Technicians who build and service vacuum lines need a short flexible coupling to fit between a pump and its foreline, or between two rigid pipes. The pipes never meet exactly. They grow when the line is baked, and the pump shakes. The coupling must take up these errors without leaking or dirtying the vacuum, and one person must be able to fit it by hand.

It replaces a rigid spool, so its length and both ends are fixed. The pipes on each side are anchored, and they limit its movement in service. It carries air and dry process exhaust, and is washed and reused. Centring rings, seals and clamps come with the line.

| Need | Target or limit |
|---|---|
| Volume | 1,000 a year |
| Length, face to face | 101.6 ± 1.5 mm |
| Both ends | ISO-K 63 (ISO 1609): 95 mm across, 12 thick; centring recess 70 across, 4.5 deep; back sunk 2 mm inside 90 across, for claws; 3 mm wire groove in the rim, centred 5 mm behind the face; face Ra 0.8 µm or finer |
| Free room for claws | 12 mm behind each flange, outside 70 mm across |
| Movement, one at a time | 8 mm shorter, 4 mm longer, 6° of bend, 1.5 mm sideways |
| Hand force, 8 mm shorter | 150 N at most |
| Pull on pipe anchors, evacuated | 600 N at most |
| Molecular conductance, air | 120 l/s at least |
| Pressure inside | 10⁻⁷ mbar to 0.4 bar gauge |
| Helium leak | below 2 × 10⁻⁹ mbar l/s |
| Temperature | −20 to 150 °C, set by the line's seals |
| Life | 5,000 full strokes |
| Mass | 0.9 kg at most |

# The design

## What the line does to the coupling

Three demands pull against each other. The wall must be soft enough for 150 N of hand force, stiff enough for one atmosphere, and short enough to leave room for the clamps.

Conductance sets the bore. In a tube 101.6 mm long, a 56 mm bore gives about 120 l/s with the entrance counted. I take 60.2 mm, the inside of a 63.4 mm tube with a 1.6 mm wall. The long-tube rule gives 12.1 × 6.02³ / 10.16 = 260 l/s and the mouth passes about 330 l/s, so together they pass about 145 l/s.

## A wall that is its own spring

A formed metal bellows seals, bends and returns to length in one piece, with nothing rubbing.

| Choice | Alternative | Why it loses |
|---|---|---|
| Formed metal bellows | Rubber sleeve | Helium passes through rubber, and it gives off gas |
| | Bellows welded from thin rings | The same folds need 13 ring seams, about 3 m of weld, before the ends are joined |
| Seven roots, six full crests | Five roots, four crests | Eight full flanks share the stroke instead of twelve, so bending stress rises by half |
| | Nine roots at the same pitch | 14.2 mm more folds leave 7 mm for the claws, where 12 is needed |
| 0.15 mm strip | 0.20 mm strip | Stiffness goes with thickness cubed: about 220 N for 8 mm |
| Crests 83.5 mm across | Crests 77.5 mm | Shorter flanks need about 270 N for 8 mm |
| Separate flange and neck | One turned end piece | It takes 0.93 kg of hollow bar per end; a 12 mm flange takes 0.40 kg, plus 0.14 kg of sheet for the neck |

## Sizing the folds

The roots are 63.5 mm inside, clear of the 60.2 mm bore. The crests are 83.5 mm outside and the pitch is 7.1 mm. The wall averages 0.14 mm once stretched.

Each full flank acts as a ring-shaped strip, 9.86 mm high between mid-walls and guided at both edges:

- **Rate:** E·π·D·t³/h³ = 193,000 × π × 73.5 × 0.14³ / 9.86³ = 128 N/mm per flank. Twelve in series, with the plate factor of 1.1, give 11.7 N/mm. That is 94 N at 8 mm and 116 N at the rated 9.9 mm.
- **Stress over the 12 mm stroke:** each flank moves 1 mm, so with the same plate factor 1.1 × 3·E·t·δ/h² = 1.1 × 3 × 193,000 × 0.14 × 1 / 9.86² = about 920 MPa of range. This is past annealed yield, so life is finite and needs a test.
- **Stress under vacuum:** p·h²/(2t²) = 0.101 × 9.86² / (2 × 0.14²) = about 250 MPa. Annealed 316L yields at roughly 170 to 200 MPa, so the bellows keeps its forming hardness and is not annealed.

Neighbouring crests stand 4.1 mm apart. Full compression closes each gap by at most 9.9 / 6 = 1.65 mm, so the crests don't touch.

## Keeping the end weld out of the bending

Our former ends a bellows on half crests and leaves no straight tail, so the joint must lie on the end flank. A guided flank bends most at its root and crest and least at half height, 73.5 mm across. I put the joint there. The rim clamps the flank, so it still bends at the joint, but with only about half the moment at a full flank's edge.

Each neck flares to 74 mm. From 70.5 mm out to the rim, its face is turned to the flank's 4° lean and backs the flank when the coupling is pushed. The flank is trimmed to 76.7 mm and rolled over the R0.5 rim into a cuff 1.4 mm long. A laser seam joins the cuff's edge to the solid rim.

The cost is a tight lap about 3 mm long that opens to the vacuum. Welding it from the vacuum side isn't possible, since nothing reaches behind the flare from within.

## Flange, socket and clamp room

The standard fixes the flange's outside, recess, claw recess and groove. I choose how the neck joins it. A socket 62.7 mm across runs from the claw recess to 7 mm behind the sealing face. The neck's 62.6 mm spigot bottoms there, and the seam is welded from inside the bore. The socket's gap then opens to the air and traps no gas under vacuum.

The back of the flare lies 26.2 mm behind the sealing face, which leaves 14.2 mm behind the flange for claws.

## No tie rods

The atmosphere draws the ends together with π/4 × 73.5² × 0.101 = 430 N. Stretching by 4.9 mm adds 57 N. The pipe anchors can carry 487 N and already limit the travel, so tie rods would only add mass and get in the way of the clamps.

## Making a thousand a year

| Piece | Count | Material | Process | What it asks of the shape |
|---|---|---|---|---|
| Flange | 2 | Stainless 304 | Turned from hollow bar in two holdings | R0.4 inside corners; sealing face and recess cut last, in one holding |
| Weld neck | 2 | Stainless 304 | Disc of 1.6 mm sheet spun to a flared cup, turned and parted | Even wall round the flare; spigot, seat and rim turned, so no fit depends on the spun wall |
| Bellows | 1 | Stainless 316L | Strip rolled and seam welded, hydroformed in split dies | Crest only 1.31 times the root; flanks lean 4°; R0.4 outside the bends |

All surfaces stay bare. Nothing in the coupling is bought finished; the bar, sheet and strip are stock.

## Order of assembly

1. Degrease all pieces.
2. Seat a neck in each flange and weld it all round from inside, without filler.
3. Set the bellows on the first neck, roll the cuff down, and laser weld it from outside with argon in the bore.
4. Hold the second end parallel and at length in a fixture; roll and weld it likewise.
5. Clean, test with helium, measure and cap.

## Check against the brief

| Target | Verdict |
|---|---|
| 1,000 a year | Not shown: the processes suit lots, but forming, rolling and welding times must be worked out |
| Length | 101.6 mm nominal, but ±1.5 mm isn't assured: general tolerances add up to ±1.6 mm, so the bellows' length needs a closer one; each piece is measured after welding |
| ISO-K 63 ends | Met as drawn: 95 mm across, 12 thick; recess 70 across, 4.5 deep; back sunk 2 inside 90; 3 mm groove 5 behind the face; face specified at Ra 0.4 µm |
| Claw room | Met: 14.2 mm |
| Shorter, longer | To be tested, since the wall works past annealed yield; rated for 9.9 and 4.9 mm |
| Bend | To be tested likewise; rated for 7°, which moves the mean diameter 4.5 mm at each side, inside the 4.9 mm stretch |
| Sideways | To be tested: 1.5 mm works the end folds like 7.1 mm of axial travel, inside the 9.9 mm of compression but beyond the 4.9 mm of stretch; stress and life at that stretch must be worked out before release |
| Hand force | Met by calculation: 94 N |
| Anchor pull | Met: 487 N at full stretch |
| Conductance | Met by calculation: about 145 l/s |
| Pressure | To be tested; designed for 10⁻⁸ mbar to 0.5 bar. The formed wall's yield must first be shown to exceed the 250 MPa under vacuum |
| Leak | To be tested on every piece, to 10⁻⁹ mbar l/s |
| Temperature | Bare austenitic steel throughout suits the range, but the bellows' strength at 150 °C, where yield is lower, is still to be checked |
| Washed and reused | Not shown: the folds and the end laps can hold liquid, so a wash and drying routine must be proved |
| Life | To be tested |
| Mass | Met: 0.75 kg, of which the flanges are about 0.6 |

Weak spots:

- Sideways travel is small. By 3·D·y/L, 2 mm works the end folds like 3 × 73.5 × 2 / 46.3 = 9.5 mm of axial travel, nearly full compression. The rated movements can't all be used at once.
- Nothing in the coupling stops over-extension; that rests on the anchors.
- It is stiff in twist and must be fitted without any. The flanges clamp at any angle, so this is easy to respect.
- The foil dents, and wet chlorine compounds would pit it. A damaged coupling is replaced whole.
- How much pump vibration it keeps out of the line is still to be measured. The folds' natural frequency must be set against the pump's speed before release.

design.py (build123d, millimetres) builds the pieces and their assembly, and ends with product, the parts list, where each made piece names the folder of its shop programs. Its other words: bodies: what moves as one, the first standing still; joins: how the copies of a body hold; joints: a tree, each at 0 in the pose drawn; holds_by: the pair that keeps a setting, or hand, or load; springs: their two ends; order: each copy with the way it comes from, and how far; show: about six seconds of the product at work; set: formed after fitting; flexes: a piece that bends as the hinge; yearly: how many are made in a year; spec: the ratings, loads, sizes and flows of such a product; turn: leaves its place by turning; tolerances: datums, sizes and fits that matter, by piece.

FILE: design.py
"""Flexible vacuum bellows coupling, NW63 ISO-K: two flanges, two weld necks and a formed bellows, welded into one."""
from math import radians, tan

from build123d import *


LENGTH = 101.6  # sealing face to sealing face
EDGE = 0.3  # broken edges
CORNER_R = 0.4  # turned inside corners

# Flange: ISO-K 63 (ISO 1609)
FLANGE_D, FLANGE_T = 95, 12
RECESS_D, RECESS_DEPTH = 70, 4.5  # takes the ISO 63 centring ring
CLAW_D, CLAW_DEPTH = 90, 2  # the back is sunk from here to the neck, and the claw clamps hook behind the rim
WIRE_R, WIRE_AT = 1.5, 5  # groove in the rim, for the retaining ring of an ISO-F bolt collar
SOCKET_D = 62.7
SOCKET_AT = 7  # sealing face to the seam in the bore

# Weld neck: a flared tube, whose turned rim takes the bellows' cuff
BORE, WALL = 60.2, 1.6
NECK_D = BORE + 2 * WALL
FLARE_R, FLARE_D = 5, 74
SEAT_D = 70.5  # from here to the rim the face is turned to the lean of the end flank, and backs it
RIM_R = 0.5  # the ply turns over this edge
SPIGOT_D = SOCKET_D - 0.1  # turned to a slip fit, which vents the socket to the air
SPIGOT_L, RUN_OUT = FLANGE_T - CLAW_DEPTH - SOCKET_AT, (NECK_D - SPIGOT_D) / 2
LEAD_IN = 0.5  # clears the socket's corner

# Bellows: one hydroformed ply. Each end flank is trimmed and lies on a flare, at half a fold's height, where it bends
# least. Its edge is rolled down over the flare's rim into a tight cuff, which keeps the weld out of the flexing metal
CREST_D, ROOT_D = 83.5, 63.5
FOLDS, PITCH = 7, 7.1  # seven roots and six crests
STRIP, PLY = 0.15, 0.14  # the wall as bought, and its mean once the folds are stretched out
FOLD_R = 0.4  # this shop's former leaves a land between two such radii
LEAN = tan(radians(4))  # of the flanks, as they leave the dies
TRIM_D, CUFF_L = 76.7, 1.4  # the end flank before rolling, and the cuff that it gives
BELLOWS_L = FOLDS * PITCH  # as formed, before the ends are trimmed
MEAN_D = (CREST_D + ROOT_D) / 2
FLANK_AT = PITCH / 4 - PLY / 2  # the middle of a crest to the vacuum side of its flank, on the mean diameter
SQUEEZE = 9.9
STRETCH, BEND = 4.9, 7  # mm, degrees
OVERPRESSURE = 0.5  # bar
COLDEST, BAKE = -20, 150  # deg C, set by the line's FKM O-rings

BELLOWS_AT = (LENGTH - BELLOWS_L) / 2
NECK_L = BELLOWS_AT + FLANK_AT + (MEAN_D - SEAT_D) / 2 * LEAN - SOCKET_AT
SEAT_FALL = (FLARE_D - SEAT_D) / 2 * LEAN
AXIS_Z = FLANGE_D / 2


def rings(piece, *places):
    """The circular edges at each (diameter, z)."""
    return [edge for edge in piece.edges().filter_by(GeomType.CIRCLE) for d, z in places
            if abs(2 * edge.radius - d) + abs(edge.arc_center.Z - z) < 0.01]


def make_flange():
    """The sealing face lies on z = 0."""
    claw_z = FLANGE_T - CLAW_DEPTH
    with BuildPart() as flange:
        with BuildSketch():
            Circle(FLANGE_D / 2)
        extrude(amount=FLANGE_T)
        with Locations(-Plane.XY):
            CounterBoreHole(BORE / 2, RECESS_D / 2, RECESS_DEPTH)
        with Locations((0, 0, FLANGE_T)):
            CounterBoreHole(SOCKET_D / 2, CLAW_D / 2, CLAW_DEPTH, FLANGE_T - SOCKET_AT)
        with Locations((0, 0, WIRE_AT)):
            Torus(FLANGE_D / 2, WIRE_R, mode=Mode.SUBTRACT)
        fillet(rings(flange, (RECESS_D, RECESS_DEPTH), (SOCKET_D, SOCKET_AT), (CLAW_D, claw_z)), CORNER_R)
        fillet(rings(flange, (FLANGE_D, WIRE_AT - WIRE_R), (FLANGE_D, WIRE_AT + WIRE_R)), EDGE)
        chamfer(rings(flange, (FLANGE_D, 0), (RECESS_D, 0), (BORE, RECESS_DEPTH), (SOCKET_D, claw_z)), EDGE)
        chamfer(flange.edges().group_by(Axis.Z)[-1], EDGE)
    return flange.part


def make_weld_neck():
    """The end that bottoms in the flange lies on z = 0."""
    with BuildPart() as neck:
        with BuildSketch(Plane.XZ):
            Polygon((BORE / 2, 0), (SPIGOT_D / 2, 0), (SPIGOT_D / 2, SPIGOT_L), (NECK_D / 2, SPIGOT_L + RUN_OUT),
                    (NECK_D / 2, NECK_L - WALL), (FLARE_D / 2, NECK_L - WALL), (FLARE_D / 2, NECK_L - SEAT_FALL),
                    (SEAT_D / 2, NECK_L), (BORE / 2, NECK_L), align=None)
        revolve(axis=Axis.Z)
        fillet(rings(neck, (NECK_D, NECK_L - WALL)), FLARE_R - WALL)
        fillet(rings(neck, (BORE, NECK_L)), FLARE_R)
        fillet(rings(neck, (FLARE_D, NECK_L - SEAT_FALL)), RIM_R)
        chamfer(rings(neck, (SPIGOT_D, 0)), LEAD_IN)
    return neck.part


def make_bellows():
    """The corners are those of the ply's vacuum side, four round each root; the untrimmed end lay on z = 0."""
    crest_d = CREST_D - 2 * PLY
    corners = []
    for k in range(FOLDS):
        before, after = crest_d if k else FLARE_D, crest_d if k < FOLDS - 1 else FLARE_D
        for d, crest, side in ((before, k, 1), (ROOT_D, k, 1), (ROOT_D, k + 1, -1), (after, k + 1, -1)):
            corners.append(Vector(d / 2, crest * PITCH + side * (FLANK_AT + (MEAN_D - d) / 2 * LEAN)))
    radii = ([FOLD_R, FOLD_R, FOLD_R - PLY, FOLD_R - PLY] * FOLDS)[:-2]
    with BuildPart() as bellows:
        with BuildSketch(Plane.XZ):
            with BuildLine():
                FilletPolyline(corners[0] - (0, CUFF_L), *corners, corners[-1] + (0, CUFF_L),
                               radius=[RIM_R, *radii, RIM_R])
                offset(amount=PLY, side=Side.RIGHT)
            make_face()
        revolve(axis=Axis.Z)
    return bellows.part


if __name__ == "__main__":
    flange, neck, bellows = make_flange(), make_weld_neck(), make_bellows()
    far = Location((0, LENGTH / 2, AXIS_Z), (90, 0, 0))
    near = Location((0, -LENGTH / 2, AXIS_Z), (-90, 0, 0))
    assembly = Compound(children=[
        far * flange,  # Flange-1
        near * flange,  # Flange-2
        far * Location((0, 0, SOCKET_AT)) * neck,  # Weld neck-1
        near * Location((0, 0, SOCKET_AT)) * neck,  # Weld neck-2
        far * Location((0, 0, BELLOWS_AT)) * bellows,  # Bellows-1
    ])

FIXED_END, FREE_END = ["Flange-1", "Weld neck-1", "Bellows-1"], ["Flange-2", "Weld neck-2"]
product = {
    "name": "Flexible vacuum bellows coupling NW63 ISO-K",
    "yearly": 1000,
    "pieces": {
        "Flange": {"folder": "flange", "material": "stainless steel 304", "finish": "stainless steel"},
        "Weld neck": {"folder": "weld_neck", "material": "stainless steel 304", "finish": "stainless steel"},
        "Bellows": {"folder": "bellows", "material": "stainless steel 316L", "finish": "stainless steel", "set": True},
    },
    # Either end may be the one that moves, and the bellows flexes between the two
    "bodies": {"fixed end": FIXED_END, "free end": FREE_END},
    "joins": [
        # TIG without filler, all round, from inside the bore
        ["Weld neck-1", "Flange-1", "weld"], ["Weld neck-2", "Flange-2", "weld"],
        # laser lap seams along the cuffs' edges, on the solid rims, with argon in the bore; from outside, since nothing
        # reaches behind a flare from within. Each weldment is tested with helium to 1e-9 mbar l/s
        ["Bellows-1", "Weld neck-1", "weld"], ["Bellows-1", "Weld neck-2", "weld"],
    ],
    # The folds guide and return the free end; the pipework that it is clamped to moves it and ends its travel.
    # It has no stop or tie rod: that pipework is anchored, for vacuum draws the ends together with 430 N.
    "joints": [{"name": "flex", "type": "turn-slide", "on": "fixed end", "moves": "free end", "at": [0, 0, AXIS_Z],
                "axis": [0, -1, 0], "about": [0, 0, 1], "range": {"slide": [-SQUEEZE, STRETCH], "turn": [-BEND, BEND]},
                "flexes": "Bellows-1", "holds_by": "load"}],
    "springs": [{"copy": "Bellows-1", "from": ["fixed end", [0, BELLOWS_L / 2, AXIS_Z]],
                 "to": ["free end", [0, -BELLOWS_L / 2, AXIS_Z]]}],
    "order": [
        {"put": ["Flange-1"]},
        {"put": ["Weld neck-1"], "from": [0, -1, 0], "travel": 20},
        {"group": "end", "steps": [{"put": ["Flange-2"]}, {"put": ["Weld neck-2"], "from": [0, 1, 0], "travel": 20}]},
        {"put": ["Bellows-1"], "from": [0, -1, 0], "travel": 20},
        {"put": ["@end"], "from": [0, -1, 0], "travel": 20},
    ],
    "show": [
        {"move": {"flex.slide": -SQUEEZE}, "seconds": 1},
        {"move": {"flex.slide": STRETCH}, "seconds": 1.5},
        {"move": {"flex.slide": 0}, "seconds": 0.5},
        {"move": {"flex.turn": BEND}, "seconds": 0.8},
        {"move": {"flex.turn": -BEND}, "seconds": 1.4},
        {"move": {"flex.turn": 0}, "seconds": 0.8},
    ],
    "spec": {
        "size": [FLANGE_D, LENGTH, FLANGE_D], "grams": 750,
        "mates": [["Flange-1", "ISO-K63 flange", [0, LENGTH / 2, AXIS_Z], [0, 1, 0]],
                  ["Flange-2", "ISO-K63 flange", [0, -LENGTH / 2, AXIS_Z], [0, -1, 0]]],
        "vacuum": FIXED_END + FREE_END, "wetted": FIXED_END + FREE_END,
        "mbar": 1e-8, "bar": OVERPRESSURE, "bake_c": BAKE, "range_c": [COLDEST, BAKE], "celsius": [COLDEST, BAKE],
        "loads": [{"in": "Bellows-1", "bar": -1}, {"in": "Bellows-1", "bar": OVERPRESSURE}],
        "flows": [{"of": "air", "bar": OVERPRESSURE, "bore": BORE,
                   "in": [0, SOCKET_AT - LENGTH / 2, AXIS_Z], "out": [0, LENGTH / 2 - SOCKET_AT, AXIS_Z]}],
    },
    "tolerances": {
        "Flange": {"general": "ISO 2768-mK",
                   "datums": [[(FLANGE_D + RECESS_D) / 4, 0, 0], [RECESS_D / 2, 0, RECESS_DEPTH / 2]],
                   "features": [{"at": [(FLANGE_D + RECESS_D) / 4, 0, 0], "place": 0.05, "ra": 0.4},
                                {"at": [(RECESS_D + BORE) / 4, 0, RECESS_DEPTH], "place": 0.05},
                                {"at": [RECESS_D / 2, 0, RECESS_DEPTH / 2], "size": "H9"},
                                {"at": [SOCKET_D / 2, 0, SOCKET_AT + SPIGOT_L / 2], "size": "H9"}]},
        "Weld neck": {"general": "ISO 2768-mK",
                      "datums": [[BORE / 2 + EDGE, 0, 0], [SPIGOT_D / 2, 0, SPIGOT_L / 2]],
                      "features": [{"at": [SPIGOT_D / 2, 0, SPIGOT_L / 2], "size": "h9"},
                                   {"at": [FLARE_D / 2, 0, NECK_L - (WALL + RIM_R) / 2], "size": "h9", "ra": 0.8}]},
        "Bellows": {"general": "ISO 2768-cL",
                    "features": [{"at": [CREST_D / 2, 0, PITCH], "size": [-0.5, 0.5]}]},
    },
}
